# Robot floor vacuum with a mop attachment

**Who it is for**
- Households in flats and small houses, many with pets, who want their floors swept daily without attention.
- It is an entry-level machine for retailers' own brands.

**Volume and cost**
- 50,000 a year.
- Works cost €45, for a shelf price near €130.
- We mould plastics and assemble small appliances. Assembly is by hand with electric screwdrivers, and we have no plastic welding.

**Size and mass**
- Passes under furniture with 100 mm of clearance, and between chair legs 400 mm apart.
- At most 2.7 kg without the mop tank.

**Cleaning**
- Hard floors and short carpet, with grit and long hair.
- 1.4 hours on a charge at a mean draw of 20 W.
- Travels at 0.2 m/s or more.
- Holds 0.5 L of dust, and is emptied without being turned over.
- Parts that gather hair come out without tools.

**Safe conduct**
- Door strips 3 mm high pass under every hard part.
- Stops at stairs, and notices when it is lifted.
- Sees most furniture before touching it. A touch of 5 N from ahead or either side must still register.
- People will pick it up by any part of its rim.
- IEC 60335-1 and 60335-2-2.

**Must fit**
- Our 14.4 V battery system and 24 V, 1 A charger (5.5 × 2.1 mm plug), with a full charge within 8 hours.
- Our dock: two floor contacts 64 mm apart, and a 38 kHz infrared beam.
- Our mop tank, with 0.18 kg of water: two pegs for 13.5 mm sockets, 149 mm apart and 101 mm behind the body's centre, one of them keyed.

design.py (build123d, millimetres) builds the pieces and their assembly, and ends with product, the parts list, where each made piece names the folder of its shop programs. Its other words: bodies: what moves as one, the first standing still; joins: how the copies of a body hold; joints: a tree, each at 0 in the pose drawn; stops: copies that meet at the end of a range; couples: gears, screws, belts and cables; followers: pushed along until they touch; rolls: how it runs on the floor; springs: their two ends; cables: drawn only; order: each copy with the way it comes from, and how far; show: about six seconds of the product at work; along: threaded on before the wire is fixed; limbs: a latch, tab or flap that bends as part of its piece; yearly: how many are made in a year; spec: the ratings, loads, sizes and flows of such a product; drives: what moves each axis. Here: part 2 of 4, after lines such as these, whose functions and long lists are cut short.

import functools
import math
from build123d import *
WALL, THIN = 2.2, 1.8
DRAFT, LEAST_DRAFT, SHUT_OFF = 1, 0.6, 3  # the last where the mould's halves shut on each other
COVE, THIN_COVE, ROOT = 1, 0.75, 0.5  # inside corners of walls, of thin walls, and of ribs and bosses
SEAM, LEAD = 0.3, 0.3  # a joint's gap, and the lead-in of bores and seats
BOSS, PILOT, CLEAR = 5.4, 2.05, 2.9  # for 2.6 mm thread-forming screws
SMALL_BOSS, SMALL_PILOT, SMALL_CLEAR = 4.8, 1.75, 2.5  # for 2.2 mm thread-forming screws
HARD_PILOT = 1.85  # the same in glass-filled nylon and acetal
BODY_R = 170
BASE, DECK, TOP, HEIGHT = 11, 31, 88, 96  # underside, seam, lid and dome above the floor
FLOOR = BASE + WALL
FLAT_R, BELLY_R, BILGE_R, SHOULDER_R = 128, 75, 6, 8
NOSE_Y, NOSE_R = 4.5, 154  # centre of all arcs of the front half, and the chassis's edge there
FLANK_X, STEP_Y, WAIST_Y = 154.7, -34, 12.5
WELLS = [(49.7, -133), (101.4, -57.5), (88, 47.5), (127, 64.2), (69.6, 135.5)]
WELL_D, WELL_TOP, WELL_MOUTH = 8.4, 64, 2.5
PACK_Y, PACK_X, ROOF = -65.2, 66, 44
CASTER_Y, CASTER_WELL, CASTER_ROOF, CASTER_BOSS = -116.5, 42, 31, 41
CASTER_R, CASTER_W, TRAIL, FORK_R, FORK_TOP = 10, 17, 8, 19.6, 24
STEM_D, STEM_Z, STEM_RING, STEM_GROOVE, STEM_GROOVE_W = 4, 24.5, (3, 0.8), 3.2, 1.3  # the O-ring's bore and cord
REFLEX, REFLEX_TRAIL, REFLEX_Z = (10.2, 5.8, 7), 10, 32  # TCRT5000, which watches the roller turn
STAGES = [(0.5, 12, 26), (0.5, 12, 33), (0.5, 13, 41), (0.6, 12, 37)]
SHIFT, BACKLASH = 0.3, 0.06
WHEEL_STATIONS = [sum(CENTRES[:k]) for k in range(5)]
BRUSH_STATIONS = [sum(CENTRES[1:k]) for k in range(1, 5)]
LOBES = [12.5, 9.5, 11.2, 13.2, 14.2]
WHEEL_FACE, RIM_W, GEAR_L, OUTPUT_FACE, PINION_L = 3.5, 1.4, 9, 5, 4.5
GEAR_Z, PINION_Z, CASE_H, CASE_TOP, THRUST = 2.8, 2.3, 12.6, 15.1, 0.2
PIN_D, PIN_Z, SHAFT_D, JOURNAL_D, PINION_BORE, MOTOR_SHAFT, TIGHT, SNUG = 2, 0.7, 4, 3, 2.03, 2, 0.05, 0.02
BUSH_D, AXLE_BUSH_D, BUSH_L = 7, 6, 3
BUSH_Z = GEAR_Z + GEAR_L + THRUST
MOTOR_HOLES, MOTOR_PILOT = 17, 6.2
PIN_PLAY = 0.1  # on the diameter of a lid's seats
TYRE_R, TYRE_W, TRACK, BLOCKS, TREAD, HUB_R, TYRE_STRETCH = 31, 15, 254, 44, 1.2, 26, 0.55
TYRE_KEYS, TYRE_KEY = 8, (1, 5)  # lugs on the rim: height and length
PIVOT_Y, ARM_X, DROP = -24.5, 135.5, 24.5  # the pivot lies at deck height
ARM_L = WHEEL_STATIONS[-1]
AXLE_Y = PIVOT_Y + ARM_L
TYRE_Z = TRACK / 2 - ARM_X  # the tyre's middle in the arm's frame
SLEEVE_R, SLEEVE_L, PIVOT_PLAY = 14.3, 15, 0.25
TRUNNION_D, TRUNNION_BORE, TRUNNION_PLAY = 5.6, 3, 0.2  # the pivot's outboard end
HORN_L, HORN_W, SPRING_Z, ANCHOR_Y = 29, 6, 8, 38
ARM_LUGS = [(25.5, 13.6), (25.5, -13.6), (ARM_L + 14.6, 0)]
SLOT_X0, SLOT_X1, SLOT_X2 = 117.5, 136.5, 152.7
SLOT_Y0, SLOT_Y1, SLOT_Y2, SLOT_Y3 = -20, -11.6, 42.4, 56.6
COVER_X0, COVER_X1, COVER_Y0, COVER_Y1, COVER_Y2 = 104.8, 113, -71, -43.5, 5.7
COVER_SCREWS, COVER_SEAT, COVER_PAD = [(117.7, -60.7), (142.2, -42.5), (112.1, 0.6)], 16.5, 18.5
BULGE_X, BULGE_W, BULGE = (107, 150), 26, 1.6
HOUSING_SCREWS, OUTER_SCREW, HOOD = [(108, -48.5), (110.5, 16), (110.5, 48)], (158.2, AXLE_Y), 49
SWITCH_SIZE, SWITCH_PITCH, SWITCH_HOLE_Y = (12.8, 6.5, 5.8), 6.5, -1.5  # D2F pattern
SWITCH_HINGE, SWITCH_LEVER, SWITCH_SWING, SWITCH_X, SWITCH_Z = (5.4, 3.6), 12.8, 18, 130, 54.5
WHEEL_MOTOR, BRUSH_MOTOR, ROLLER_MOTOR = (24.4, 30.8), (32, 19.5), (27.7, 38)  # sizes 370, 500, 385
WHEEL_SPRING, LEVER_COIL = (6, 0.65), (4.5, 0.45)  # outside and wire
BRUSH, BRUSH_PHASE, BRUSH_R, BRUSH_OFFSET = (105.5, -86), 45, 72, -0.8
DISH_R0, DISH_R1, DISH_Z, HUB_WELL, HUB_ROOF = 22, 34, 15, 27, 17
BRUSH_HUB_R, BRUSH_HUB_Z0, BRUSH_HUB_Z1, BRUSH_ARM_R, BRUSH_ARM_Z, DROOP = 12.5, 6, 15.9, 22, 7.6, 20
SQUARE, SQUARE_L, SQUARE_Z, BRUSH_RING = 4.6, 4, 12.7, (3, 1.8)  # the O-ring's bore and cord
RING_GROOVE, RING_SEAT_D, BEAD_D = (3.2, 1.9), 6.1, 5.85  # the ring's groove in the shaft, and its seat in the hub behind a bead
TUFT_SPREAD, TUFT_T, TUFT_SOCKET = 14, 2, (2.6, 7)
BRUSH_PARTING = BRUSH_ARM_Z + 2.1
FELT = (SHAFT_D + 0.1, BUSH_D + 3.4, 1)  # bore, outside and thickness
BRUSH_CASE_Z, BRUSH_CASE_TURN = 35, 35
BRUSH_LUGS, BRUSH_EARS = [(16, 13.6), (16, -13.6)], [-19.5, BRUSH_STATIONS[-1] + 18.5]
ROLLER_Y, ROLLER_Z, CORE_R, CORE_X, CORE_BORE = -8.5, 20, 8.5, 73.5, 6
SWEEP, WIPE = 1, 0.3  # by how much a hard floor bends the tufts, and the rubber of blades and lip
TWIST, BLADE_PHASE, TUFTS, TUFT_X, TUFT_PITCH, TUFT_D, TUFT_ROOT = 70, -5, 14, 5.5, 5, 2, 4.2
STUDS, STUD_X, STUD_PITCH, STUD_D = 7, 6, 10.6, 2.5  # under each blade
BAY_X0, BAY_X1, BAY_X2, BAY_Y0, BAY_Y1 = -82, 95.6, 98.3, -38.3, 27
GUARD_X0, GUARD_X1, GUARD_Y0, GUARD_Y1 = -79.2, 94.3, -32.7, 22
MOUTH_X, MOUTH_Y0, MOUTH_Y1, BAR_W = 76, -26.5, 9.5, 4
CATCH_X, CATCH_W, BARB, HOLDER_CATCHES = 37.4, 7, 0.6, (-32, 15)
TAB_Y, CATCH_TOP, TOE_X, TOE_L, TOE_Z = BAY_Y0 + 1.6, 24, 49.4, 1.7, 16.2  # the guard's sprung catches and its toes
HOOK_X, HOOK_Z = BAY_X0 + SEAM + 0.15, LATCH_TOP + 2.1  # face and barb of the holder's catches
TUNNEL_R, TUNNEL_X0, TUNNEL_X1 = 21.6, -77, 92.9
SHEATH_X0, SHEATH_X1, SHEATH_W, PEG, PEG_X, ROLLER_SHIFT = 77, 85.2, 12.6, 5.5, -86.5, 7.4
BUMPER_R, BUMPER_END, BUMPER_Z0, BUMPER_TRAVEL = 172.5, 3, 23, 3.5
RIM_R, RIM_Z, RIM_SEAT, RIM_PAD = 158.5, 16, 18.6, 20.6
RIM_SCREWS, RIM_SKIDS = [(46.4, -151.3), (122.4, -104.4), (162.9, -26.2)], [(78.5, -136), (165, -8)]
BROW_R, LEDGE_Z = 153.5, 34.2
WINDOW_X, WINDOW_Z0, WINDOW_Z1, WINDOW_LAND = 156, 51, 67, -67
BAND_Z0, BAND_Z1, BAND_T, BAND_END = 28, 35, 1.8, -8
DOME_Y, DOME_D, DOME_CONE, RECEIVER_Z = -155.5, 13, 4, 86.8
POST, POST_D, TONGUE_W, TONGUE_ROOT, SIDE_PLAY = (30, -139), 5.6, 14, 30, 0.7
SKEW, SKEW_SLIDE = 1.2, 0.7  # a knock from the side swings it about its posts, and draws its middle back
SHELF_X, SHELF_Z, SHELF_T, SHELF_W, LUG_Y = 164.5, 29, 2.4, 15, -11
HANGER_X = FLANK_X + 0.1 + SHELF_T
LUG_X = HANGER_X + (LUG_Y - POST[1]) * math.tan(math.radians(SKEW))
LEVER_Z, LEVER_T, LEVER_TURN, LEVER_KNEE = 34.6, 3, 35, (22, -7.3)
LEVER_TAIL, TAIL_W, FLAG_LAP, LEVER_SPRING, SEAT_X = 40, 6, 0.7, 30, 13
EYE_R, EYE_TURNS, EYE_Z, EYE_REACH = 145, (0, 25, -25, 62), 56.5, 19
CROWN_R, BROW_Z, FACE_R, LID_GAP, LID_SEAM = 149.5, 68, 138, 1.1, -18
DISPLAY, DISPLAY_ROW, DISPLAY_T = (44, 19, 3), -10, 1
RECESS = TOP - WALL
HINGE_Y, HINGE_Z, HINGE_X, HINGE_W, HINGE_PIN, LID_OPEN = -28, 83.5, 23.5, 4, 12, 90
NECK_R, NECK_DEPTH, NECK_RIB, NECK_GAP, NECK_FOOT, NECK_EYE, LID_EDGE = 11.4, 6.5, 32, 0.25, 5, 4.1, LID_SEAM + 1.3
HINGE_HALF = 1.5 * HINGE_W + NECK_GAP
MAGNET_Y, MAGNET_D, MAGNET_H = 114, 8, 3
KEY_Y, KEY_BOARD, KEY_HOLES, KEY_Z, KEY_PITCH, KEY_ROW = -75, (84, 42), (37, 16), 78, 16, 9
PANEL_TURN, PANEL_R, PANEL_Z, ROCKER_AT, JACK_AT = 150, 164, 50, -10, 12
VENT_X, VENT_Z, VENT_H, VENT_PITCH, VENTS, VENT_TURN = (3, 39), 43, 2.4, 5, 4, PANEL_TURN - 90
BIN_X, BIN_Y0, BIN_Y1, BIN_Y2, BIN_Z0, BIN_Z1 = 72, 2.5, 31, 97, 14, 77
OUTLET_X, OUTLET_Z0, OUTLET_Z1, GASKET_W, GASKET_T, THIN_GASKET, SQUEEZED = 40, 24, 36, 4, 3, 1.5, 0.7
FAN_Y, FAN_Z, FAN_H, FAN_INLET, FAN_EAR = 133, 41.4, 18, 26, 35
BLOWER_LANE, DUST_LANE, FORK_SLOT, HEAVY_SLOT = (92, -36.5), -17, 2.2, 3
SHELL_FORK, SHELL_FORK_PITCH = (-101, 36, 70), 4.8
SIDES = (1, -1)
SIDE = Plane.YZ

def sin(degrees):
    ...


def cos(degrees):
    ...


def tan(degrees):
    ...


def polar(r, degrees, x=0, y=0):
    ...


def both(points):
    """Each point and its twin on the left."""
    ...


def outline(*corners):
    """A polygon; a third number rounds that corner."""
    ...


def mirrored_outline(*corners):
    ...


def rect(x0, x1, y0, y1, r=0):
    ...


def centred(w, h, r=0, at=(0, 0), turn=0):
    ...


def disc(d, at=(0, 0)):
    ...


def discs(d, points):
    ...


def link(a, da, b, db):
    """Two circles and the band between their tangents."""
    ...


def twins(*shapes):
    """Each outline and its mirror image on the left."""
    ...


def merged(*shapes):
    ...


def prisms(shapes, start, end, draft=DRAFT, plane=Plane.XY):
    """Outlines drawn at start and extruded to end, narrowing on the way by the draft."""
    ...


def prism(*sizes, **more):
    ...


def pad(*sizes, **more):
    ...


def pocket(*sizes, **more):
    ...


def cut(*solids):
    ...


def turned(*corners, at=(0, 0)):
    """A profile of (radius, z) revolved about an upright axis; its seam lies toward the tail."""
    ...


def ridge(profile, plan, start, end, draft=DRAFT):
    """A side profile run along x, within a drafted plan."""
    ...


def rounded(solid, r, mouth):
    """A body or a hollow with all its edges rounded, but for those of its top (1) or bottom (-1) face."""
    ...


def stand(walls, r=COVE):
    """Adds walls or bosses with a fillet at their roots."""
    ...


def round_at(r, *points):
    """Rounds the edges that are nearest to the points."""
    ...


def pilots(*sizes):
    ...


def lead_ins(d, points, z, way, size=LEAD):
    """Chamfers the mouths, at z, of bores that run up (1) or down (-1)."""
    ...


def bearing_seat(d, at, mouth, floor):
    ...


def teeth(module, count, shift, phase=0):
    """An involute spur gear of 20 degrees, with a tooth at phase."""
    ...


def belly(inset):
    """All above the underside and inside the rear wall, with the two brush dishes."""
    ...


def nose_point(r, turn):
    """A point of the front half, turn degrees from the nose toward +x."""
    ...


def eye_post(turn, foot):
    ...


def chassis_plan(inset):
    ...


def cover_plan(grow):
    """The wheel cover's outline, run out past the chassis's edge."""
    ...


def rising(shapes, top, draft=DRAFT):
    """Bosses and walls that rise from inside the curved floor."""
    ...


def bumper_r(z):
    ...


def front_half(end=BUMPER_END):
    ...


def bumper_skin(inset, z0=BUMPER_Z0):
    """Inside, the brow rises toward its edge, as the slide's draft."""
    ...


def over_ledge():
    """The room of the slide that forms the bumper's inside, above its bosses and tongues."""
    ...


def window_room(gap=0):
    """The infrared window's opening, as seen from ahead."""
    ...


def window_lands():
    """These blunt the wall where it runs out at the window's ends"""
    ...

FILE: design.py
def make_bumper():
    screws = both(RIM_SCREWS)
    to_wall = lambda x, y: (x * (BUMPER_R - 1.2) / math.hypot(x, y - NOSE_Y), NOSE_Y + (y - NOSE_Y) * (BUMPER_R - 1.2) / math.hypot(x, y - NOSE_Y))
    with BuildPart() as bumper:
        add(bumper_skin(0) & front_half())
        cut(bumper_skin(WALL, BUMPER_Z0 - 1))
        pocket(disc(2 * BROW_R, (0, NOSE_Y)), TOP - 5, TOP + 1, 0)
        cut(window_room(), *window_lands())
        # Screw bosses, slotted tongues, and the lugs on which its ends slide
        slot = centred(POST_D + SIDE_PLAY, POST_D + 0.1 + BUMPER_TRAVEL, 2.4, (POST[0], POST[1] - BUMPER_TRAVEL / 2))
        tongues = twins(link(POST, TONGUE_W, (POST[0], -180), TONGUE_ROOT) - slot)
        lugs = twins(link((LUG_X + 3, LUG_Y), 6, (BUMPER_R, LUG_Y), 6))
        inner = [*prisms(discs(SMALL_BOSS + 0.3, screws), LEDGE_Z + 1, RIM_PAD, LEAST_DRAFT), *prisms([link(p, 1.4, to_wall(*p), 1.4) for p in screws], LEDGE_Z + 1, BUMPER_Z0 + 1, LEAST_DRAFT),
                 *prisms(tongues, DECK + 0.1, LEDGE_Z + 1, 0), *prisms(lugs, LEDGE_Z + 1, SHELF_Z + 0.1, LEAST_DRAFT)]
        add([(s - over_ledge()) & bumper_skin(1, BASE) for s in inner])
        round_at(COVE, *((x, y, z) for x, y in both([to_wall(POST[0], -BUMPER_R)]) for z in (DECK, LEDGE_Z)))
        pilots(screws, RIM_PAD, LEDGE_Z - 3.5, SMALL_PILOT)
        pocket(disc(DOME_D - 3.8, (0, DOME_Y)), TOP - 5, TOP + 1, 0)
    return bumper.part


def make_bumper_rim():
    section = outline((RIM_R - 6, RIM_Z - 0.9), (BUMPER_R - 0.1, RIM_Z + 2.1, 4), (BUMPER_R, BUMPER_Z0), (BUMPER_R - 2, BUMPER_Z0), (BUMPER_R - 2.1, RIM_Z + 3.8, 2), (RIM_R - 6, RIM_Z + 1.1))
    flank = mirrored_outline((FLANK_X - 14, STEP_Y - 17.4), (FLANK_X + 4.3, STEP_Y - 3.4), (FLANK_X + 4.3, 20))
    notches = [rect(-15.5, 15.5, -156.6, -140, 3), *twins(centred(29, 12, 3, nose_point(157.6, 59.4), 60))]
    inside = merged(disc(2 * RIM_R, (0, NOSE_Y)) - twins(disc(12, nose_point(RIM_R + 3.2, 29.3))), flank, *notches)
    with BuildPart() as rim:
        add(Pos(0, NOSE_Y) * Solid.revolve(Plane.YZ.location * section, 360, Axis.Z))
        pocket(mirrored_outline((RIM_R - 8, BUMPER_END - 4), (BUMPER_R + 1, BUMPER_END + 2.2), (BUMPER_R + 1, 200)), BASE, DECK, 0)
        pad(discs(7.4, both(RIM_SCREWS)), RIM_Z + 1.8, RIM_PAD, 0)
        pad([centred(8.5, 8.5, 2, p) for p in both(RIM_SKIDS)], RIM_Z + 1.8, RIM_Z - 0.5, 12)
        pocket(inside, BASE, DECK, 0)
        # Ribs under the wheel housings' shelves, which take the weight if the robot is lifted by its bumper
        pad(twins(rect(LUG_X - SEAM, BUMPER_R - 5, LUG_Y - 1.3, LUG_Y + 1.3)), RIM_Z + 1.8, SHELF_Z - SHELF_T - SEAM)
        pocket(discs(4.8, both(RIM_SCREWS)), BASE, RIM_SEAT, 0)
        pocket(discs(SMALL_CLEAR, both(RIM_SCREWS)), BASE, DECK, 0)
    return rim.part


def make_bumper_strip():
    r0, r1 = bumper_r(BAND_Z0), bumper_r(BAND_Z1)
    with BuildPart() as strip:
        add(turned((r0, BAND_Z0), (r0 + BAND_T, BAND_Z0 + 0.8, 0.8), (r1 + BAND_T, BAND_Z1 - 0.8, 0.8), (r1, BAND_Z1), at=(0, NOSE_Y)) & front_half(BAND_END))
    return strip.part


def make_bumper_window():
    """A tinted band, flush in the opening, with a flange that is glued behind the wall"""
    band = lambda a, b, z0, z1: turned((bumper_r(z0) - a, z0), (bumper_r(z0) - b, z0), (bumper_r(z1) - b, z1), (bumper_r(z1) - a, z1), at=(0, NOSE_Y))
    with BuildPart() as window:
        add(band(0, WALL + 0.5, WINDOW_Z0, WINDOW_Z1) & window_room(0.1))
        add(band(WALL, WALL + 1.2, WINDOW_Z0 - 3, WINDOW_Z1 + 3) & window_room(-2.5) & front_half(-58))
    return window.part


def make_receiver_dome():
    """The cone sunk in its top mirrors a level beam from any side down onto the receiver"""
    r, high, roof = DOME_D / 2, HEIGHT - TOP, RECEIVER_Z + 4 - TOP
    with BuildPart() as dome:
        add(turned((r - 3.2, -2), (r - 2, -2), (r - 2, 0), (r, 0), (r - 0.3, high, 1.5), (DOME_CONE, high), (0, high - DOME_CONE), (0, roof), (r - 3.3, roof)))
    return dome.part


def lever_tip():
    """Where the lever's round tip rests against the bumper, from its pivot."""
    r = bumper_r(LEVER_Z + LEVER_T) - WALL - 3
    x, y = nose_point(r, LEVER_TURN)
    return x - POST[0], y - POST[1]


def make_bumper_lever(side):
    """Reaches round the screw well to push its own side of the bumper out; at a knock on that side the flag under its tail leaves the light barrier"""
    half = TAIL_W / 2
    with BuildPart() as lever:
        pad(merged(link((0, 0), 11, LEVER_KNEE, 8.6), link(LEVER_KNEE, 8.6, lever_tip(), 6), link((0, 0), TAIL_W, (0, LEVER_TAIL), TAIL_W)), 0, LEVER_T, 0)
        pad(rect(0.2 - half, FLAG_LAP, LEVER_TAIL - 0.8, LEVER_TAIL + 0.8), 0, -7)
        pad(disc(LEVER_T - 0.2, (LEVER_SPRING, LEVER_T / 2)), 0.5 - half, -half - 4, 2, SIDE)
        pocket(disc(POST_D + 0.2), 0, LEVER_T, 0)
        lead_ins(POST_D + 0.2, [(0, 0)], 0, 1)
        if side < 0:
            mirror(about=Plane.YZ, mode=Mode.REPLACE)
    return lever.part


# Top

@functools.cache
def crown(inset):
    """The shell: full width behind the waist, drawn in ahead of it to give the bumper room."""
    z0, top = DECK - bool(inset), TOP - inset
    drum = Rot(0, 0, 180) * turned((0, z0), (BODY_R - inset + (DECK - z0) * tan(DRAFT), z0), (BODY_R - inset - (top - DECK) * tan(DRAFT), top, SHOULDER_R - inset), (0, top))
    tail = mirrored_outline((CROWN_R - 8, WAIST_Y - 5 + inset), (BODY_R + 10, WAIST_Y + 1.5 + inset), (BODY_R + 10, BODY_R + 10))
    plan = merged(disc(2 * (CROWN_R + 0.6 - inset), (0, NOSE_Y)), tail)
    return ((drum & prism(plan, DECK - 1, TOP + 1, LEAST_DRAFT)) - switch_recess(inset)).solid()


def switch_plane():
    return Plane((*polar(PANEL_R, PANEL_TURN), PANEL_Z), (*polar(1, PANEL_TURN + 90), 0), (*polar(1, PANEL_TURN), tan(LEAST_DRAFT)))


def switch_recess(inset):
    """A flat for switch and jack, which runs out through the shoulder."""
    return prism(outline((-23 - inset, -11 - inset, 3 + inset), (23 + inset, -11 - inset, 3 + inset), (24 + inset, 40), (-24 - inset, 40)), -inset, 12, -3, switch_plane())


def switch_holes():
    """Cut-outs of a 19 x 13 rocker switch and of an M8 barrel jack."""
    return prisms([centred(19.1, 12.8, 0, (ROCKER_AT, 0)), disc(8.1, (JACK_AT, 0))], -WALL, 1, 0, switch_plane())


def vent_plane():
    return Plane((0, 0, 0), (*polar(1, VENT_TURN + 90), 0), (*polar(1, VENT_TURN), 0))


def vent_slots():
    """Two columns in the tail, run through the wall parallel to the switch panel, as their slide leaves."""
    across = lambda x: -x * sin(VENT_TURN) + math.sqrt(BODY_R ** 2 - x * x) * cos(VENT_TURN)
    slots = [rect(*sorted(across(s * x) for x in VENT_X), z, z + VENT_H, 1) for s in SIDES for z in (VENT_Z + k * VENT_PITCH for k in range(VENTS))]
    return prisms(slots, BODY_R + 1, BODY_R - 60, 0, vent_plane())


def key_holes():
    return [(sx * KEY_HOLES[0], KEY_Y + sy * KEY_HOLES[1]) for sx in SIDES for sy in SIDES]


def bin_well(grow):
    return rect(-BIN_X - 6.2 - grow, BIN_X + 6.2 + grow, BIN_Y0 - 4.5 - grow, BIN_Y2 + 4.5 + grow, 8 + grow)


def bumper_gap():
    """The shell's wall is open toward the bumper."""
    return prism(rect(-FLANK_X - 2.5, FLANK_X + 2.5, -200, WAIST_Y + 6), DECK - 2, BROW_Z, SHUT_OFF)


def well_notches():
    """The bin's well stands astride the roller bay and the duct."""
    return [prism(rect(-BIN_X - 12, BIN_X + 12, -12, BAY_Y1 + 3.3), ROOF + WALL + 3.4, BASE, -SHUT_OFF),
            prism(rect(-OUTLET_X - 13.5, OUTLET_X + 13.5, BIN_Y2 - 6, BIN_Y2 + 12), FAN_Z + 1, BASE, -SHUT_OFF)]


def hinge_slots():
    """Their sides keep the lid's pins in."""
    return prisms(twins(rect(HINGE_X - HINGE_HALF - SEAM, HINGE_X + HINGE_HALF + SEAM, HINGE_Y - 5.5, BIN_Y0 - 2, 1)), RECESS - WALL - 2.4, TOP, -SHUT_OFF)


def make_top_shell():
    under, (fork_x, fork_y, fork_z) = RECESS - WALL, SHELL_FORK
    with BuildPart() as shell:
        add(crown(0))
        cut(crown(WALL))
        round_at(COVE, (0, NOSE_Y + WALL - CROWN_R, TOP - WALL), *((s * (CROWN_R + 4), WAIST_Y - 1, TOP - WALL) for s in SIDES))
        cut(bumper_gap())
        stand(prism(disc(2 * (FACE_R + WALL)), TOP - 1, under, 0))
        stand(prism(bin_well(WALL), RECESS - 1, BASE + 14, LEAST_DRAFT))
        stand(prisms(discs(8.6, key_holes()), RECESS - 1, KEY_Z), ROOT)
        pad(discs(BOSS + 0.6, both(WELLS)), RECESS + 1, WELL_TOP, LEAST_DRAFT)
        pad(centred(2 * SHELL_FORK_PITCH + 2.4, 2, 0, (fork_x, fork_y)), RECESS - 1, fork_z - 4, LEAST_DRAFT)
        pad(disc(MAGNET_D + 7.6, (0, MAGNET_Y)), RECESS - 1, RECESS - MAGNET_H - 2)
        pad(disc(MAGNET_D + 3.6, (0, MAGNET_Y)), RECESS - 1, RECESS - 2 * MAGNET_H - 1.8)
        cut(rounded(prism(disc(2 * FACE_R), TOP + 1, RECESS, 0), THIN_COVE, 1))
        pocket(bin_well(0), RECESS, BASE, LEAST_DRAFT)
        cut(*well_notches(), *hinge_slots())
        pocket(centred(KEY_BOARD[0] - 22, KEY_BOARD[1] - 4, 3, (0, KEY_Y)), under - 1, TOP, 0)
        pocket(discs(5.3, key_holes()), RECESS, KEY_Z - 1, LEAST_DRAFT)
        pocket(disc(MAGNET_D + 4, (0, MAGNET_Y)), RECESS, RECESS - MAGNET_H - 0.2)
        pocket(disc(MAGNET_D + 0.1, (0, MAGNET_Y)), RECESS, RECESS - 2 * MAGNET_H - 0.2, 0)
        pocket(centred(26, 9, 4, (0, FACE_R - 6.5)), TOP, RECESS - 0.8, 0)
        pilots(both(WELLS), WELL_TOP, under)
        pocket([centred(HEAVY_SLOT, 4, 0, (fork_x + s * SHELL_FORK_PITCH / 2, fork_y)) for s in SIDES], fork_z - 4, fork_z + 1.5, LEAST_DRAFT)
        cut(*switch_holes(), *(s - crown(WALL + 0.5) for s in vent_slots()))
    return shell.part


def hinge_bores():
    return [prism(disc(PIN_D - SNUG, (HINGE_Y, HINGE_Z)), s * (HINGE_X - HINGE_W), s * (HINGE_X + HINGE_W), 0, SIDE) for s in SIDES]


def make_display_panel():
    lug = outline((HINGE_Y - 3.4, RECESS + 1), (HINGE_Y - 3, HINGE_Z - 3, 2.5), (HINGE_Y + 3, HINGE_Z - 3, 2.5), (HINGE_Y + 3.4, RECESS + 1))
    with BuildPart() as panel:
        pad(disc(2 * (FACE_R - LID_GAP)) & rect(-200, 200, -200, LID_SEAM), RECESS, TOP, 0)
        pocket(twins(rect(HINGE_X - HINGE_HALF - 0.5, HINGE_X + HINGE_HALF + 0.5, HINGE_Y + 3.8, LID_SEAM + 1)), RECESS, RECESS + SEAM, 0)  # the open lid's goosenecks stop here
        pad(discs(SMALL_BOSS + 0.2, key_holes()), RECESS, KEY_Z + 0.1, LEAST_DRAFT)
        add([ridge(lug, f, RECESS + 1, KEY_Z) for f in twins(rect(HINGE_X - HINGE_W / 2, HINGE_X + HINGE_W / 2, -50, 0))])
        pocket([disc(12, (k * KEY_PITCH, KEY_Y + KEY_ROW)) for k in (-1, 0, 1)], TOP, TOP - 0.4, 0)
        pocket(centred(DISPLAY[0] + 0.2, DISPLAY[1] + 0.2, DISPLAY[2], (0, KEY_Y + DISPLAY_ROW)), TOP, TOP - DISPLAY_T, 0)
        pocket(centred(DISPLAY[0] - 4, DISPLAY[1] - 4, 1, (0, KEY_Y + DISPLAY_ROW)), TOP, RECESS, 0)
        pilots(key_holes(), KEY_Z + 0.1, RECESS, SMALL_PILOT)
        cut(*hinge_bores())
    return panel.part


def make_display_window():
    with BuildPart() as window:
        with BuildSketch():
            RectangleRounded(*DISPLAY)
        extrude(amount=DISPLAY_T)
    return window.part

def gooseneck():
    edge, y, z, eye = LID_EDGE, HINGE_Y, HINGE_Z, NECK_EYE / 2
    inner, low, back = z - NECK_R, z - NECK_R - NECK_DEPTH, edge + NECK_DEPTH
    neck = outline((edge, RECESS + 1), (edge, RECESS), (edge - (RECESS - inner) * tan(SHUT_OFF), inner, 4), (y + eye + NECK_R * tan(SHUT_OFF), inner, 1), (y + eye, z), (y - eye, z), (y - 6.2, low, NECK_FOOT),
                   (back - 0.2, low, 11), (back, RECESS - 4.5), (edge + NECK_RIB, RECESS - 0.5), (edge + NECK_RIB + 0.1, RECESS + 1))
    return merged(neck, disc(NECK_EYE, (y, z)))


def make_top_lid():
    """Two pairs of ribbed goosenecks carry it on pins under the display panel; open, it leans past centre on them."""
    blades = twins(*(centred(HINGE_W, 100, 0, (HINGE_X + s * (HINGE_W + NECK_GAP), 0)) for s in SIDES))
    with BuildPart() as lid:
        pad((disc(2 * (FACE_R - LID_GAP)) & rect(-200, 200, LID_EDGE, 200)) - disc(28, (0, FACE_R + 9)), RECESS, TOP, 0)
        add([ridge(gooseneck(), f, RECESS + 1, BASE) for f in blades])
        pad(disc(MAGNET_D + 3.2, (0, MAGNET_Y)), RECESS, RECESS - MAGNET_H, 0)
        pocket(disc(MAGNET_D + 0.1, (0, MAGNET_Y)), RECESS, RECESS - MAGNET_H, 0)
        pocket(disc(PIN_D + 0.2, (HINGE_Y, HINGE_Z)), -50, 50, 0, SIDE)
    return lid.part


# Gears, shared by the wheel arms and the side gearboxes

def make_pinion():
    module, count, _ = STAGES[0]
    with BuildPart() as pinion:
        extrude(teeth(module, count, SHIFT), PINION_L, dir=(0, 0, 1))
        pocket(disc(PINION_BORE), 0, PINION_L, 0)
    return pinion.part


def gear_rim(stage):
    """The diameter of the middle of a wheel's rim."""
    module, _, count = STAGES[stage - 1]
    return module * (count - 2.5 - 2 * SHIFT) - RIM_W


def make_gear(stage):
    """The wheel of one stage and the pinion of the next, in one piece."""
    (module, _, count), (next_module, next_count, _) = STAGES[stage - 1], STAGES[stage]
    with BuildPart() as gear:
        extrude(teeth(module, count, -SHIFT, 180 + 180 / count), WHEEL_FACE, dir=(0, 0, 1))
        pad(teeth(next_module, next_count, SHIFT), WHEEL_FACE, GEAR_L, 0)
        pocket(disc(gear_rim(stage) - RIM_W) - disc(5.4), 0, WHEEL_FACE - 1.8, 0)
        pocket(disc(PIN_D + 0.15), 0, GEAR_L, 0)
        lead_ins(PIN_D + 0.15, [(0, 0)], 0, 1)
        lead_ins(PIN_D + 0.15, [(0, 0)], GEAR_L, -1)
    return gear.part


def make_output_gear():
    """It is pressed over a knurl until its hub meets the shaft's shoulder, which sets the end float."""
    module, _, count = STAGES[-1]
    with BuildPart() as gear:
        extrude(teeth(module, count, -SHIFT, 180 + 180 / count), OUTPUT_FACE, dir=(0, 0, 1))
        pad(disc(SHAFT_D + 3.4), OUTPUT_FACE, GEAR_L, LEAST_DRAFT)
        pocket(disc(module * count - 5.6) - disc(SHAFT_D + 3.4), OUTPUT_FACE, 2, 0)
        pocket(disc(JOURNAL_D - 2 * TIGHT), 0, GEAR_L, 0)
        lead_ins(JOURNAL_D - 2 * TIGHT, [(0, 0)], GEAR_L, -1)
    return gear.part


def case_plan(stations, inset):
    """A lobe round each gear."""
    lobes = [LOBES[0], *LOBES[1 - len(stations):]]
    return merged(*(disc(2 * (r - inset), (s, 0)) for s, r in zip(stations, lobes)), rect(0, stations[-1], inset - LOBES[1] - 0.6, LOBES[1] + 0.6 - inset))


def lug_plan(stations, lugs):
    return [link(p, SMALL_BOSS + 0.4, (min(p[0], stations[-1]), 0), SMALL_BOSS + 0.4) for p in lugs]


def gear_case(stations, lugs):
    """The tray of a gear train, with the motor behind its floor. Each pin lies between a blind seat here and one in the lid."""
    pins, screws = [(s, 0) for s in stations[1:-1]], [(0, s * MOTOR_HOLES / 2) for s in SIDES]
    pad(merged(case_plan(stations, 0), *lug_plan(stations, lugs)), CASE_H, 0, -LEAST_DRAFT)
    hollow = case_plan(stations, 1.5)
    waists = hollow.vertices().filter_by(lambda v: abs(v.Y) > 1)
    cut(rounded(prism(hollow.fillet_2d(COVE, waists), CASE_H, THIN, LEAST_DRAFT), THIN_COVE, 1))
    pocket(discs(4.3, screws), THIN, GEAR_Z, 0)
    pad([*discs(PIN_D + 2.4, pins), disc(SHAFT_D + 5, (stations[-1], 0))], THIN, GEAR_Z - THRUST, 0)
    pocket(discs(PIN_D - SNUG, pins), PIN_Z, GEAR_Z, 0)
    lead_ins(PIN_D, pins, GEAR_Z - THRUST, -1)
    pocket([disc(MOTOR_PILOT + 0.1), *discs(2.2, screws)], 0, GEAR_Z, 0)
    pilots(lugs, CASE_H, 1.5, HARD_PILOT)


def gear_cover(stations, lugs, shaft, bush, seat, top, shaft_end):
    """The tray's lid, with a lip that laps inside it, and a boss up to top for the output's bush; seat is that bush's mouth and floor."""
    pins, out, face = [(s, 0) for s in stations[1:-1]], (stations[-1], 0), BUSH_Z
    pad(merged(case_plan(stations, 0), *lug_plan(stations, lugs)), CASE_H, CASE_TOP, 0)
    pad(case_plan(stations, 1.65) - case_plan(stations, 2.7), CASE_H, face + 0.1, 0)
    pad([*discs(PIN_D + 2.4, pins), disc(bush + 3.4, out)], CASE_H, face, 0)
    pad(disc(bush + 3.4, out), CASE_TOP, top, 0)
    # A round seat holds each pin's end against the teeth's push
    pocket(discs(PIN_D + PIN_PLAY, pins), face, CASE_TOP - 1.2, 0)
    pocket(discs(PIN_D + PIN_PLAY + 0.9, pins), face, face + 0.65, 45)
    pocket(discs(SMALL_CLEAR, lugs), face, CASE_TOP, 0)
    pocket(disc(shaft + 0.6, out), face, shaft_end, 0)
    bearing_seat(bush, out, *seat)
    pocket(discs(SMALL_BOSS + 1.2, lugs), CASE_TOP, CASE_TOP - 1.2, 0)


# Wheel modules. An arm's frame: x toward the axle, z outboard.

def make_gear_arm(side):
    axle = (ARM_L, 0)
    with BuildPart() as arm:
        gear_case(WHEEL_STATIONS, ARM_LUGS)
        # The motor's sleeve is the arm's pivot; the horn takes the spring
        pad(disc(2 * SLEEVE_R) - disc(2 * LOBES[0] - 2), 0, THIN, 0)
        pad(disc(2 * SLEEVE_R) - disc(WHEEL_MOTOR[0] + 0.3), 0, -SLEEVE_L, LEAST_DRAFT)
        round_at(THIN_COVE, (0, WHEEL_MOTOR[0] / 2, 0))
        pad(link((0, LOBES[0] + HORN_W / 2 - 1.4), HORN_W, (0, HORN_L), HORN_W), 0, 3, 0)
        pad(rect(-HORN_W / 2, HORN_W / 2, LOBES[0] - 1, LOBES[0] + 3), 0, 3, 0)
        pad(disc(3, (0, HORN_L)), 3, SPRING_Z + 3, LEAST_DRAFT)
        pad(disc(12.6, axle), 0, -4, DRAFT)
        round_at(THIN_COVE, (ARM_L, 6.3, 0))
        bearing_seat(9, axle, -4, 0)
        pocket(disc(6.6, axle), 0, GEAR_Z, 0)
        if side < 0:
            mirror(about=Plane.XZ, mode=Mode.REPLACE)
    return arm.part


def make_arm_cover():
    with BuildPart() as cover:
        gear_cover(WHEEL_STATIONS, ARM_LUGS, JOURNAL_D, AXLE_BUSH_D, (BUSH_Z, BUSH_Z + BUSH_L), CASE_TOP + 1.4, CASE_TOP + 0.3)
        # Thrust ring and trunnion: the spring pulls between this and the sleeve, so the wheel runs straight
        shoulder, end = SLOT_X2 - ARM_X - 0.5, FLANK_X - ARM_X
        pad(disc(8), CASE_TOP, shoulder, 0)
        pad(disc(TRUNNION_D), shoulder, end, LEAST_DRAFT)
        pocket(disc(TRUNNION_BORE), end, CASE_TOP, LEAST_DRAFT)
    return cover.part


def hub_r(z):
    return HUB_R - abs(z) * tan(LEAST_DRAFT)


def tyre_keys(reach, stretch=0):
    """Lugs that run from the middle of the rim to its left and right edge in turn. They lie in pockets of the tyre, drive it, and keep it from walking off"""
    high, long = TYRE_KEY
    key = rect(HUB_R - 1.2, HUB_R + high - stretch, -long / 2, long / 2)
    return [prism(Rot(0, 0, 360 * k / TYRE_KEYS) * key, 0, SIDES[k % 2] * reach, LEAST_DRAFT) for k in range(TYRE_KEYS)]


def make_wheel_hub():
    half, web = TYRE_W / 2, 2.6 - TYRE_W / 2
    with BuildPart() as hub:
        add(turned((SHAFT_D / 2 - TIGHT, web - 1.4), (4.5, web - 1.4), (5.1, web - 2), (hub_r(web - 2), web - 2), (HUB_R, 0), (hub_r(half - 0.5), half - 0.5), (HUB_R - THIN, half - 0.5), (HUB_R - THIN - 0.3, web),
                   (4.2, web), (4.1, half - 3.8), (3, half - 3.8), (2.9, -4 - TYRE_Z), (SHAFT_D / 2 - TIGHT, -4 - TYRE_Z)))
        pad([Rot(0, 0, 60 * k) * rect(3.6, HUB_R - 1.5, -0.6, 0.6) for k in range(6)], web, web + 5, LEAST_DRAFT)
        add(tyre_keys(half - 1))
        lead_ins(SHAFT_D - 2 * TIGHT, [(0, 0)], web - 1.4, 1)
    return hub.part


def tread(phase):
    """One row of blocks."""
    step, edges = 360 / BLOCKS, []
    for k in range(BLOCKS):
        a = phase + k * step
        low, high = TYRE_R - TREAD, TYRE_R
        p = [polar(low, a - 0.36 * step), polar(high, a - 0.28 * step), polar(high, a), polar(high, a + 0.28 * step), polar(low, a + 0.36 * step), polar(low, a + 0.64 * step)]
        edges += [Edge.make_line(p[0], p[1]), Edge.make_three_point_arc(*p[1:4]), Edge.make_line(p[3], p[4]), Edge.make_line(p[4], p[5])]
    return Face(Wire(edges))


def make_tyre():
    half = TYRE_W / 2
    with BuildPart() as tyre:
        pad(tread(0), 0, half, 0)
        pad(tread(180 / BLOCKS), 0, -half, 0)
        cut(turned((0, -half), (hub_r(half) - TYRE_STRETCH, -half), (HUB_R - TYRE_STRETCH, 0), (hub_r(half) - TYRE_STRETCH, half), (0, half)), *tyre_keys(half, TYRE_STRETCH))
        cut(*(turned((TYRE_R - TREAD + 0.2, s * half), (TYRE_R + 1, s * half), (TYRE_R + 1, s * (half - 2))) for s in SIDES))
    return tyre.part


def stepped_end(shoulder, length):
    """A shaft's thin end, whose knurl passes the bearing of the thick part without touching it."""
    r, thin = SHAFT_D / 2, JOURNAL_D / 2
    return [(r, shoulder - 0.15), (r - 0.15, shoulder), (thin, shoulder), (thin, length - 0.4), (thin - 0.4, length), (0, length)]


def axle_shoulder():
    return GEAR_Z - TYRE_Z + TYRE_W / 2 - 1.2


def axle_profile():
    return [(0, -1.2), (3.2, -1.2), (3.5, -0.9), (3.5, 0), (SHAFT_D / 2, 0), *stepped_end(axle_shoulder(), axle_shoulder() + CASE_TOP - GEAR_Z - 0.2)]


def make_wheel_axle():
    """Knurled where it carries the hub and the gear"""
    with BuildPart() as axle:
        add(turned(*axle_profile()))
    return axle.part


def saddle(r, x0, x1):
    """A seat about the pivot that follows the sleeve's draft."""
    return prism(disc(2 * (r - (ARM_X - x1) * tan(LEAST_DRAFT)), (PIVOT_Y, DECK)), x1, x0, LEAST_DRAFT, SIDE)


def motor_opening():
    return saddle(WHEEL_MOTOR[0] / 2 + 1, COVER_X0 - 2, ARM_X - SLEEVE_L - SEAM + 1)


def trunnion_seat():
    """Half in the housing's outboard wall and half in the cover's"""
    return prism(disc(TRUNNION_D + 2 * TRUNNION_PLAY, (PIVOT_Y, DECK)), SLOT_X2 - 1, FLANK_X + 1, 0, SIDE)


def housing_shut_offs():
    """The steel in the motor's opening, that in the trunnion's seat, and that over the bumper's shelf."""
    between_ends = prism(rect(ARM_X - SLEEVE_L - 4, FLANK_X + 0.5, -99, 99), DECK, HOOD, SHUT_OFF)
    over_shelf = prism(centred(SHELF_X - HANGER_X + 2, SHELF_W + 2, 0, ((SHELF_X + HANGER_X) / 2, LUG_Y + SKEW_SLIDE)), SHELF_Z - SHELF_T / 2, DECK, -SHUT_OFF)
    return (motor_opening() & between_ends).solid(), (trunnion_seat() & between_ends).solid(), over_shelf


def horn_stop():
    """Where the horn meets the end of its slot with the wheel hanging."""
    return PIVOT_Y + (HOOD + 2 - DECK) * tan(DROP) + HORN_W / 2 / cos(DROP)


def switch_y():
    """The horn's tip lays the switch's lever flat as the arm reaches its lower stop."""
    return PIVOT_Y + HORN_L * sin(DROP) + HORN_W / 2 + SWITCH_HINGE[1] + 0.25


def switch_screws():
    return [(SWITCH_X + s * SWITCH_PITCH / 2, switch_y() - SWITCH_HOLE_Y) for s in SIDES]


def make_wheel_housing(side):
    """The hood over tyre, arm and motor"""
    inboard, bore, front = ARM_X - SLEEVE_L - SEAM, SLEEVE_R + PIVOT_PLAY, PIVOT_Y - SLEEVE_R - 0.7
    arch = lambda r, y, x0, x1: ridge(merged(disc(2 * r, (y, DECK)), rect(y - r, y + r, 0, DECK)), rect(x0, x1, -99, 99), DECK, TOP)
    tyre = SLOT_Y3 - AXLE_Y - 0.1
    flange = outline((COVER_X0 + 0.4, COVER_Y1 - 8, 3), (COVER_X1 + 1, COVER_Y1 - 10), (COVER_X1 + 1, COVER_Y0 + 6, 3), (COVER_X1 + 9, COVER_Y0 + 6, 3), (FLANK_X - 8, COVER_Y1 - 1.5), (FLANK_X - 4, front - 1), (SLOT_X0 + 1, front - 1),
                     (SLOT_X0 + 1, front + 1), (COVER_X0 + 0.4, front + 1))
    with BuildPart() as housing:
        add(arch(tyre + THIN, AXLE_Y, SLOT_X0 - 2, SLOT_X1 + 2))
        add(arch(bore + 2, PIVOT_Y, inboard - 2.5, ARM_X))
        pad(rect(ARM_X - 2.3, FLANK_X, front - 2, SLOT_Y2 + 2, 3), DECK, HOOD + 2)
        round_at(COVE, (SLOT_X1 + 2, AXLE_Y, HOOD + 2))
        round_at(COVE, (ARM_X - 2, PIVOT_Y, DECK + bore + 2))
        pad([flange, rect(COVER_X0 + 2, SLOT_X0, COVER_SCREWS[2][1] - 4.5, HOUSING_SCREWS[2][1] + 4, 3)], DECK, DECK + 2, 0)
        round_at(COVE, (SLOT_X0 - 2, AXLE_Y, DECK + 2))
        pad(discs(BOSS + 0.2, COVER_SCREWS), DECK, COVER_PAD, LEAST_DRAFT)
        pad(disc(3.6, (ARM_X + SPRING_Z, ANCHOR_Y)), HOOD + 1, DECK + HORN_L + 3.5, 2)
        pad(centred(THIN, 14, 0, (ARM_X + SPRING_Z, ANCHOR_Y - 2)), HOOD + 1, DECK + HORN_L - 3.8)  # buttress of the spring's post
        pad(discs(4.6, switch_screws()), HOOD - 7, SWITCH_Z, LEAST_DRAFT)
        # The gusseted ear of the outboard screw, beside the arm's upper stop
        reach = OUTER_SCREW[0] + 3.3
        pad(outline((FLANK_X - 1, AXLE_Y - 9), (reach, AXLE_Y - 5.6, 1), (reach, AXLE_Y + 5.6, 1), (FLANK_X - 1, AXLE_Y + 9)), DECK, DECK + 2, 0)
        gusset = prism(outline((FLANK_X - 1, DECK + 1), (reach - 0.3, DECK + 1), (reach - 0.3, DECK + 2.5), (FLANK_X - 1, HOOD - 3)), -99, 99, 0, Plane.XZ)
        add([gusset & s for s in prisms([centred(400, THIN, 0, (0, AXLE_Y + s * 4.2)) for s in SIDES], DECK, HOOD)])
        # The shelf that the bumper's end slides on, caught between the bumper's lug and its rim; the hanger stops the bumper's swing
        shelf = outline((FLANK_X - 1.2, DECK + 5), (FLANK_X - 1.2, DECK), (FLANK_X + 0.1, DECK), (FLANK_X + 0.2, SHELF_Z - SHELF_T), (SHELF_X, SHELF_Z - SHELF_T), (SHELF_X, SHELF_Z),
                        (HANGER_X, SHELF_Z), (HANGER_X - 0.08, DECK + 5))
        pad(shelf, -LUG_Y - SKEW_SLIDE - SHELF_W / 2, -LUG_Y - SKEW_SLIDE + SHELF_W / 2, 0, Plane.XZ)
        # The wall sensor's post, on the right only
        if side > 0:
            pad(link(polar(2, EYE_TURNS[3] + 135, *nose_point(EYE_R, EYE_TURNS[3])), 11, (COVER_X1 + 11, COVER_Y0 + 15), 11), DECK, DECK + 2, 0)
            add(eye_post(EYE_TURNS[3], DECK + 1))
        cut(rounded(arch(tyre, AXLE_Y, SLOT_X0, SLOT_X1), COVE, -1))
        cut(rounded(prism(rect(ARM_X - SEAM, SLOT_X2, front, SLOT_Y2), DECK, HOOD, LEAST_DRAFT), COVE, -1))
        cut(saddle(bore, inboard, ARM_X), motor_opening(), trunnion_seat())
        pad(rect(SLOT_X1 + 1, SLOT_X2 + 0.5, AXLE_Y - 1, AXLE_Y + 1), HOOD + 1, DECK + LOBES[-1])  # the arm's upper stop
        pocket(rect(ARM_X - SEAM, ARM_X + SPRING_Z + 3.5, PIVOT_Y - HORN_W / 2 - 0.4, horn_stop()), HOOD - 1.5, HOOD + 3, 0)
        pocket(discs(CLEAR, [*HOUSING_SCREWS, OUTER_SCREW]), DECK, DECK + 3, 0)
        pilots(COVER_SCREWS, COVER_PAD, DECK + 0.5)
        pilots(switch_screws(), SWITCH_Z, SWITCH_Z - 5.2, 1.55)
        if side < 0:
            mirror(about=Plane.YZ, mode=Mode.REPLACE)
    return housing.part


def make_wheel_cover(side):
    plan, swell = (cover_plan(0) & chassis_plan(0) & centred(2 * FLANK_X, 400)).face(), (BULGE_W ** 2 / 4 + BULGE ** 2) / (2 * BULGE)
    with BuildPart() as cover:
        add((belly(0) - belly(2)) & prism(plan, 0, DECK, 0))
        # The bulge under the motor
        bulge = ridge(disc(2 * swell, (PIVOT_Y, BASE - BULGE + swell)), rect(*BULGE_X, PIVOT_Y - BULGE_W / 2, PIVOT_Y + BULGE_W / 2 - 0.5, 3), BASE + 5, 0)
        add(bulge & (Pos(0, 0, -BULGE - 0.1) * belly(0) - belly(1)))
        add(rising(discs(9, COVER_SCREWS[::2]) + [disc(8.4, COVER_SCREWS[1])], COVER_PAD, LEAST_DRAFT))
        # Saddles under the arm's sleeve, and the wall beside the arm
        add(rising([rect(x, x + 2.4, PIVOT_Y - 14, SLOT_Y1 - 0.1) for x in (ARM_X - SLEEVE_L + 1, ARM_X - 3.4)], DECK - 8.5, LEAST_DRAFT))
        add(rising(rect(SLOT_X2 + 0.05, FLANK_X - 0.05, STEP_Y + 1, COVER_Y2 - 0.6), DECK, LEAST_DRAFT))
        cut(saddle(SLEEVE_R + PIVOT_PLAY, ARM_X - SLEEVE_L, ARM_X), trunnion_seat())
        pocket(outline((SLOT_X0, SLOT_Y1), (ARM_X - 0.5, SLOT_Y1), (ARM_X - 0.5, SLOT_Y0), (SLOT_X2, SLOT_Y0), (SLOT_X2, 20), (SLOT_X0, 20)), 0, DECK - 9, 0)
        pocket(discs(6, COVER_SCREWS), 0, COVER_SEAT, LEAST_DRAFT / 2 + 0.25)
        pocket(discs(CLEAR, COVER_SCREWS), 0, DECK, 0)
        cut(*(s - belly(0.5) for s in prisms([rect(x, x + 5.2, -52, -44.5, 0.6) for x in (117, 123, 129)], 0, DECK, 0)))
        if side < 0:
            mirror(about=Plane.YZ, mode=Mode.REPLACE)
    return cover.part


def make_coil(outer, wire, length):
    with BuildPart() as coil:
        with BuildSketch():
            Circle(outer / 2)
            Circle(outer / 2 - wire, mode=Mode.SUBTRACT)
        extrude(amount=length)
    return coil.part


def make_wheel_spring():
    return make_coil(*WHEEL_SPRING, ANCHOR_Y - PIVOT_Y - 3)


def lever_spring_length():
    return POST[0] - TAIL_W / 2 - SEAT_X


def make_lever_spring():
    return make_coil(*LEVER_COIL, lever_spring_length())


# Side brushes

def make_brush_case():
    out = BRUSH_STATIONS[-1]
    with BuildPart() as case:
        gear_case(BRUSH_STATIONS, BRUSH_LUGS)
        pad([link((BRUSH_EARS[0], 0), 7, (-LOBES[0] - 2.6, 0), 7.6), link((BRUSH_EARS[1], 0), 7, (out + LOBES[-1] + 2.4, 0), 7.6)], 0, THIN, 0)
        pocket([disc(JOURNAL_D + 0.2, (out, 0)), *(disc(CLEAR, (x, 0)) for x in BRUSH_EARS)], 0, GEAR_Z, 0)
        lead_ins(JOURNAL_D + 0.2, [(out, 0)], GEAR_Z - THRUST, -1)
    return case.part


def make_brush_cover():
    top = BRUSH_CASE_Z - HUB_ROOF
    with BuildPart() as cover:
        gear_cover(BRUSH_STATIONS, BRUSH_LUGS, SHAFT_D, BUSH_D, (top, top - BUSH_L), top, top)
    return cover.part


def brush_shoulder():
    return BRUSH_CASE_Z - SQUARE_Z - GEAR_Z - GEAR_L


def brush_shaft_profile():
    return [(0, -SQUARE_L), (2.1, -SQUARE_L), (2.8, 0.7 - SQUARE_L), (2.8, 0), (SHAFT_D / 2, 0), *stepped_end(brush_shoulder(), BRUSH_CASE_Z - SQUARE_Z - 0.2)]


def make_brush_shaft():
    """A square head and a groove for the brush's ring, and a knurl for the gear"""
    with BuildPart() as shaft:
        add(turned(*brush_shaft_profile()))
        add(prism(centred(SQUARE, SQUARE), -SQUARE_L, BRUSH_CASE_Z, 0), mode=Mode.INTERSECT)
        pocket(disc(SHAFT_D + 1) - disc(RING_GROOVE[0]), 0, RING_GROOVE[1], 0)
    return shaft.part


def make_felt_washer():
    """Keeps dust from the bush"""
    return make_ring(*FELT)


def tuft_planes(side):
    """The mouth of each arm, with z along its drooping tuft."""
    return [Rot(0, 0, 120 * k) * Plane((BRUSH_ARM_R, side * BRUSH_OFFSET, BRUSH_ARM_Z), (0, 1, 0), (cos(DROOP), 0, -sin(DROOP))).location for k in range(3)]


def drilled_hole(d, depth):
    """From z = 0 down, with the drill's point."""
    return turned((0, -depth - d / 2 / tan(59)), (d / 2, -depth), (d / 2, 1), (0, 1))


def make_brush_hub(side, drilled=True):
    """It is pushed over the shaft's square, which drives it, until its bead has passed the shaft's O-ring, which keeps it on."""
    r, z0, z1, ring, lean = BRUSH_HUB_R, BRUSH_HUB_Z0, BRUSH_HUB_Z1, SQUARE_Z + RING_GROOVE[1] / 2, (BRUSH_PARTING - BRUSH_ARM_Z) * tan(DROOP)
    arm = outline((8, z0 + 1.8), (BRUSH_ARM_R - 6, z0 + 1.6), (BRUSH_ARM_R - lean, 2 * BRUSH_ARM_Z - BRUSH_PARTING), (BRUSH_ARM_R + lean, BRUSH_PARTING), (r - 1, BRUSH_PARTING + 4.2), (r - 1.3, z0 + 3.2))
    with BuildPart() as hub:
        add(turned((0, z0 + 1), (4.2, z0 + 1), (4.8, z0), (6, z0), (r - 0.4, z0 + 2.4, 2.4), (r, BRUSH_PARTING), (r - 0.1, z1 - 1), (r - 1.7, z1 - 1), (r - 1.9, z0 + 4, 2), (5.2, z0 + 2.6), (4.9, z1), (0, z1)))
        add([Rot(0, 0, 120 * k) * Pos(0, side * BRUSH_OFFSET) * Rot(0, 0, -90) * ridge(arm, rect(-3.3, 3.3, 0, 40), BRUSH_PARTING, z) for k in range(3) for z in (0, z1)])
        pocket(centred(SQUARE + 0.2, SQUARE + 0.2, 1.2), z1, SQUARE_Z - SQUARE_L, 0)
        cut(turned((0, SQUARE_Z), (RING_SEAT_D / 2, SQUARE_Z), (RING_SEAT_D / 2, ring + 0.4), (BEAD_D / 2, ring + 0.8), (BEAD_D / 2, z1 - 0.8), (BEAD_D / 2 + 0.6, z1), (0, z1)))
        if drilled:
            cut(*(p * drilled_hole(*TUFT_SOCKET) for p in tuft_planes(side)))
    return hub.part


def make_side_tuft():
    """A straight bundle of nylon bristles that fans out from its root, as the floor bends it: its end lies flat, and free it would hang 10 mm lower."""
    bend = (BRUSH_ARM_Z - TUFT_T / 2) / (1 - cos(DROOP))
    arc, flat = bend * math.radians(DROOP), BRUSH_R - BRUSH_ARM_R - bend * sin(DROOP)
    along = lambda angle: Pos(0, bend) * Rot(-angle, 0, 0) * Pos(0, -bend)
    section = lambda run, thick: centred(4.4 + (TUFT_SPREAD - 4.4) * run / (arc + flat), thick, 0.4 * thick)
    bent = [along(DROOP * t) * section(arc * t, TUFT_T + 0.8 * (1 - t) ** 2) for t in (0.01, 1 / 3, 2 / 3, 1)]
    tip = along(DROOP) * Pos(0, 0, flat)
    with BuildPart() as tuft:
        pad(disc(TUFT_SOCKET[0] - 0.1), 0.5 - TUFT_SOCKET[1], 0.8, 0)
        loft(bent)
        loft([bent[-1], tip * section(arc + flat, TUFT_T)], ruled=True)
        gaps = [outline((x - 0.3, 1), (x + 0.3, 1), (x * (1 - deep / 70), -deep)) for x, deep in ((-4.4, 9), (-2.2, 5), (0, 12), (2.2, 6), (4.4, 10))]
        cut(*(tip * gap for gap in prisms(gaps, -2, 2, 0, Plane.XZ)))
    return tuft.part


# Caster

def make_caster_fork():
    y0, half = TRAIL - CASTER_R - 1.2, CASTER_W / 2 + 0.7
    roof = 2 * CASTER_R + 1.2
    cheek = outline((-13.5, 17), (-11, 11.5), (TRAIL + 4, CASTER_R - 4.6, 4.5), (TRAIL + 4.6, 17))
    with BuildPart() as fork:
        add(turned((0, 9.6), (FORK_R - 0.2, 11.5, 10), (FORK_R, FORK_TOP), (0, FORK_TOP)))
        add([ridge(cheek, f, 17, 0) for f in twins(rect(half - 0.3, half + 3, -30, 30))])
        cut(turned((0, 11.4), (FORK_R - 2, 13.2, 8.4), (FORK_R - THIN, FORK_TOP), (0, FORK_TOP)))
        add(prism(rect(-half - 3, half + 3, y0 - THIN, 30), 9, roof + THIN) & turned((0, 10.6), (FORK_R - 1, 12.4, 9), (FORK_R - 0.9, FORK_TOP), (0, FORK_TOP)))
        pad(disc(STEM_D + 4.4), roof + 1, CASTER_ROOF - 0.1)
        pocket(rect(-half, half, y0, 30, 1), 4, roof, LEAST_DRAFT)
        pocket(centred(REFLEX[0] + 1, REFLEX[1] + 2, 1.5, (0, REFLEX_TRAIL)), roof - 1, FORK_TOP, 0)  # the sensor sees the roller's light patches through it
        pocket(disc(STEM_D - 0.06), CASTER_ROOF, STEM_Z, 0)
        lead_ins(STEM_D, [(0, 0)], CASTER_ROOF - 0.1, -1)
        cut(*axle_bores())
    return fork.part


def axle_bores():
    return [prism(disc(PIN_D - TIGHT, (TRAIL, CASTER_R)), s * CASTER_W / 2, s * 14, 0, SIDE) for s in SIDES]


def make_caster_roller():
    half, r = CASTER_W / 2, CASTER_R
    with BuildPart() as roller:
        with BuildSketch(Plane.XZ):
            with BuildLine():
                ThreePointArc((r - 2.4, -half), (r, 0), (r - 2.4, half))
                Polyline((r - 2.4, half), (r - 3.8, half), (r - 4, 1), (2.7, 1), (2.5, half), (PIN_D / 2 + 0.17, half), (PIN_D / 2 + 0.07, 0), (PIN_D / 2 + 0.17, -half), (2.5, -half), (2.7, -1), (r - 4, -1), (r - 3.8, -half), (r - 2.4, -half))
            make_face()
        revolve(axis=Axis.Z)
    return roller.part


def caster_axle_profile():
    r, length = PIN_D / 2, CASTER_W + 7
    return [(0, 0), (r - 0.2, 0), (r, 0.3), (r, length - 0.3), (r - 0.2, length), (0, length)]


def make_caster_axle():
    """Knurled at the end that goes in last"""
    with BuildPart() as axle:
        add(turned(*caster_axle_profile()))
    return axle.part


def stem_sizes():
    """Length, and where the ring's groove begins."""
    return CASTER_BOSS - STEM_Z + 3.2, CASTER_BOSS - STEM_Z + 0.1


def stem_profile():
    r, length = STEM_D / 2, stem_sizes()[0]
    return [(0, 0), (r - 0.4, 0), (r, 0.4), (r, length - 0.4), (r - 0.4, length), (0, length)]


def make_caster_stem():
    """Grooved for an O-ring that swells out above the chassis's boss, so that the caster pulls out for cleaning"""
    groove = stem_sizes()[1]
    with BuildPart() as stem:
        add(turned(*stem_profile()))
        pocket(disc(STEM_D + 1) - disc(STEM_GROOVE), groove, groove + STEM_GROOVE_W, 0)
    return stem.part


# Roller; its frame has z along the axis toward +x, x toward the floor and y toward the tail.

def tuft_places():
    """Three V rows; z points out from the axis."""
    spots = [(120 * row + BLADE_PHASE + 60 + TWIST * (TUFT_X + k * TUFT_PITCH) / CORE_X, s * (TUFT_X + k * TUFT_PITCH)) for row in range(3) for s in SIDES for k in range(TUFTS)]
    return [Plane((*polar(TUFT_ROOT, a), z), (0, 0, 1), (*polar(1, a), 0)).location for a, z in spots]


def blade_frames():
    return [Rot(0, 0, 120 * k + BLADE_PHASE + TWIST / 2) for k in range(3)]


def stud_places(side):
    """Along one blade's foot; z points out from the axis."""
    spots = [(TWIST * (x / CORE_X - 0.5), side * x) for x in (STUD_X + k * STUD_PITCH for k in range(STUDS))]
    return [Plane((*polar(TUFT_ROOT, a), z), (0, 0, 1), (*polar(1, a), 0)).location for a, z in spots]


def core_holes():
    """Places and diameter of the holes for tufts and for the blades' studs."""
    return [(tuft_places(), TUFT_D), ([f * p for f in blade_frames() for s in SIDES for p in stud_places(s)], STUD_D)]


def make_roller_core():
    """A length of thick tube, so that each tuft is anchored two diameters deep."""
    depth = CORE_R - TUFT_ROOT
    with BuildPart() as core:
        Cylinder(CORE_R, 2 * CORE_X)
        Hole(CORE_BORE / 2)
        cut(*(p * Pos(0, 0, depth) * drilled_hole(d, depth) for places, d in core_holes() for p in places))
    return core.part


def twisted(section, z0, z1, side):
    """A section run along the roller's V, on the right or the left."""
    solid = Pos(0, 0, z0) * Solid.extrude_linear_with_rotation(Rot(0, 0, TWIST * (z0 / CORE_X - 0.5)) * section, (0, 0, 0), (0, 0, z1 - z0), TWIST * (z1 - z0) / CORE_X)
    return solid if side > 0 else solid.mirror(Plane.XY)


def make_roller_blade(side):
    """Half of a V: a rubber blade with a broad foot. Its studs are bonded into the core's holes, where they set the helix and take the blows."""
    a, b, tip = polar(CORE_R, -16), polar(CORE_R, 16), ROLLER_Z + WIPE
    flank = [(CORE_R + 0.5, b[1] - 0.1), (CORE_R + 2, 0.9), (tip, 0.55)]
    rest = [b, *flank, *((x, -y) for x, y in flank[::-1]), a]
    section = Face(Wire([Edge.make_three_point_arc(a, (CORE_R, 0), b), *(Edge.make_line(p, q) for p, q in zip(rest, rest[1:]))]))
    r, top = STUD_D / 2 - 0.03, CORE_R - TUFT_ROOT + 0.4
    with BuildPart() as blade:
        add(twisted(section, BAR_W / 2 + 0.8, CORE_X - 0.5, side))
        add([p * turned((0, 0.4), (r - 0.4, 0.4), (r, 1), (r, top), (0, top)) for p in stud_places(side)])
    return blade.part


def make_roller_tuft():
    """It is trimmed to ROLLER_R."""
    with BuildPart() as tuft:
        root, high = TUFT_D / 2 + SNUG, ROLLER_Z + WIPE / 2 - TUFT_ROOT
        add(turned((0, 0), (root, 0), (root, CORE_R - TUFT_ROOT + 0.2), (TUFT_PITCH / 2 - 0.3, high * 0.62), (TUFT_PITCH / 2 - 0.05, high), (0, high)))
    return tuft.part


def roller_cap(hollow):
    """A hair guard on a plug, cored out up to hollow."""
    plug, long = CORE_BORE / 2 - 0.03, 8
    end = plug - long * tan(LEAST_DRAFT)
    add(turned((0, 2), (CORE_R + 2.3, 2), (CORE_R + 2.3, 0), (plug, 0), (end, LEAD - long), (end - LEAD, -long), (0, -long)))
    return prism(disc(2.5), -long, hollow, LEAST_DRAFT)


def make_drive_cap():
    with BuildPart() as cap:
        core = roller_cap(-PEG_X - CORE_X - 1.8)
        pad(centred(PEG, PEG, 0.8), 2, -PEG_X - CORE_X, LEAST_DRAFT)
        cut(core)
    return cap.part


def make_bearing_cap():
    seat = SHEATH_X1 - 1.2 - 4 - CORE_X
    with BuildPart() as cap:
        core = roller_cap(seat - 0.5)
        add(turned((0, 2), (2.8, 2), (2.7, seat), (SHAFT_D / 2 + 0.02, seat), (SHAFT_D / 2 + 0.02, seat + 3.5), (SHAFT_D / 2 - 0.3, seat + 3.9), (0, seat + 3.9)))
        cut(core)
    return cap.part


def make_bearing_sheath():
    length = SHEATH_X1 - SHEATH_X0
    with BuildPart() as sheath:
        pad(centred(SHEATH_W, SHEATH_W, 1.2), 0, length, LEAST_DRAFT)
        pocket(disc(9.8), 0, length - 5.2, 0)
        bearing_seat(9, (0, 0), length - 5.2, length - 1.2)
        pocket(disc(6.6), 0, length, 0)
    return sheath.part


def tunnel_profile(grow):
    r, back = TUNNEL_R + grow, GUARD_Y1 + SEAM + grow
    front, corner = polar(r, 180 - DRAFT, ROLLER_Y, ROLLER_Z), polar(r, 45, ROLLER_Y, ROLLER_Z)
    rest = [corner, (back - 0.2, sum(corner) - back + 0.2), (back, BASE), (front[0] - 0.2, BASE), front]
    return Face(Wire([Edge.make_three_point_arc(front, polar(r, 110, ROLLER_Y, ROLLER_Z), corner), *(Edge.make_line(a, b) for a, b in zip(rest, rest[1:]))]))


def guard_plan(grow):
    tabs = twins(rect(CATCH_X - 7 - grow, CATCH_X + 7 + grow, TAB_Y - grow, GUARD_Y0 + 1))
    return merged(rect(GUARD_X0 - grow, GUARD_X1 + grow, GUARD_Y0 - grow, GUARD_Y1 + grow), *tabs)


def hook(x0, x1, y, way, z0, sill):
    """An upright catch whose face at y carries a barb, with a lead-in, over the sill."""
    return prism(outline((y - way * 1.45, z0), (y - way * 0.12, z0), (y, sill), (y + way * (BARB + SEAM), sill), (y + way * (BARB + SEAM), sill + 0.5), (y - way * 0.2, sill + 2.4), (y - way * 1.1, sill + 2.4)), x0, x1, 0, SIDE)


def under_hooks():
    """The ways for the steel that forms the undersides of the holder's barbs."""
    return prisms([rect(HOOK_X - BARB - SEAM - 0.1, HOOK_X, y - CATCH_W / 2 - 0.05, y + CATCH_W / 2 + 0.05) for y in HOLDER_CATCHES], HOOK_Z, FLOOR, -SHUT_OFF)


def drive_notch():
    return prism(rect(TUNNEL_X0 - 1.85, TUNNEL_X0 + 1, ROLLER_Y - 4.4, ROLLER_Y + 4.4), ROLLER_Z + 4.6, FLOOR, -SHUT_OFF)


def toe_windows():
    return prisms(twins(rect(TOE_X - 3.85, TOE_X + 3.85, GUARD_Y1 - SEAM, GUARD_Y1 + 2.8)), TOE_Z, DECK, -SHUT_OFF)
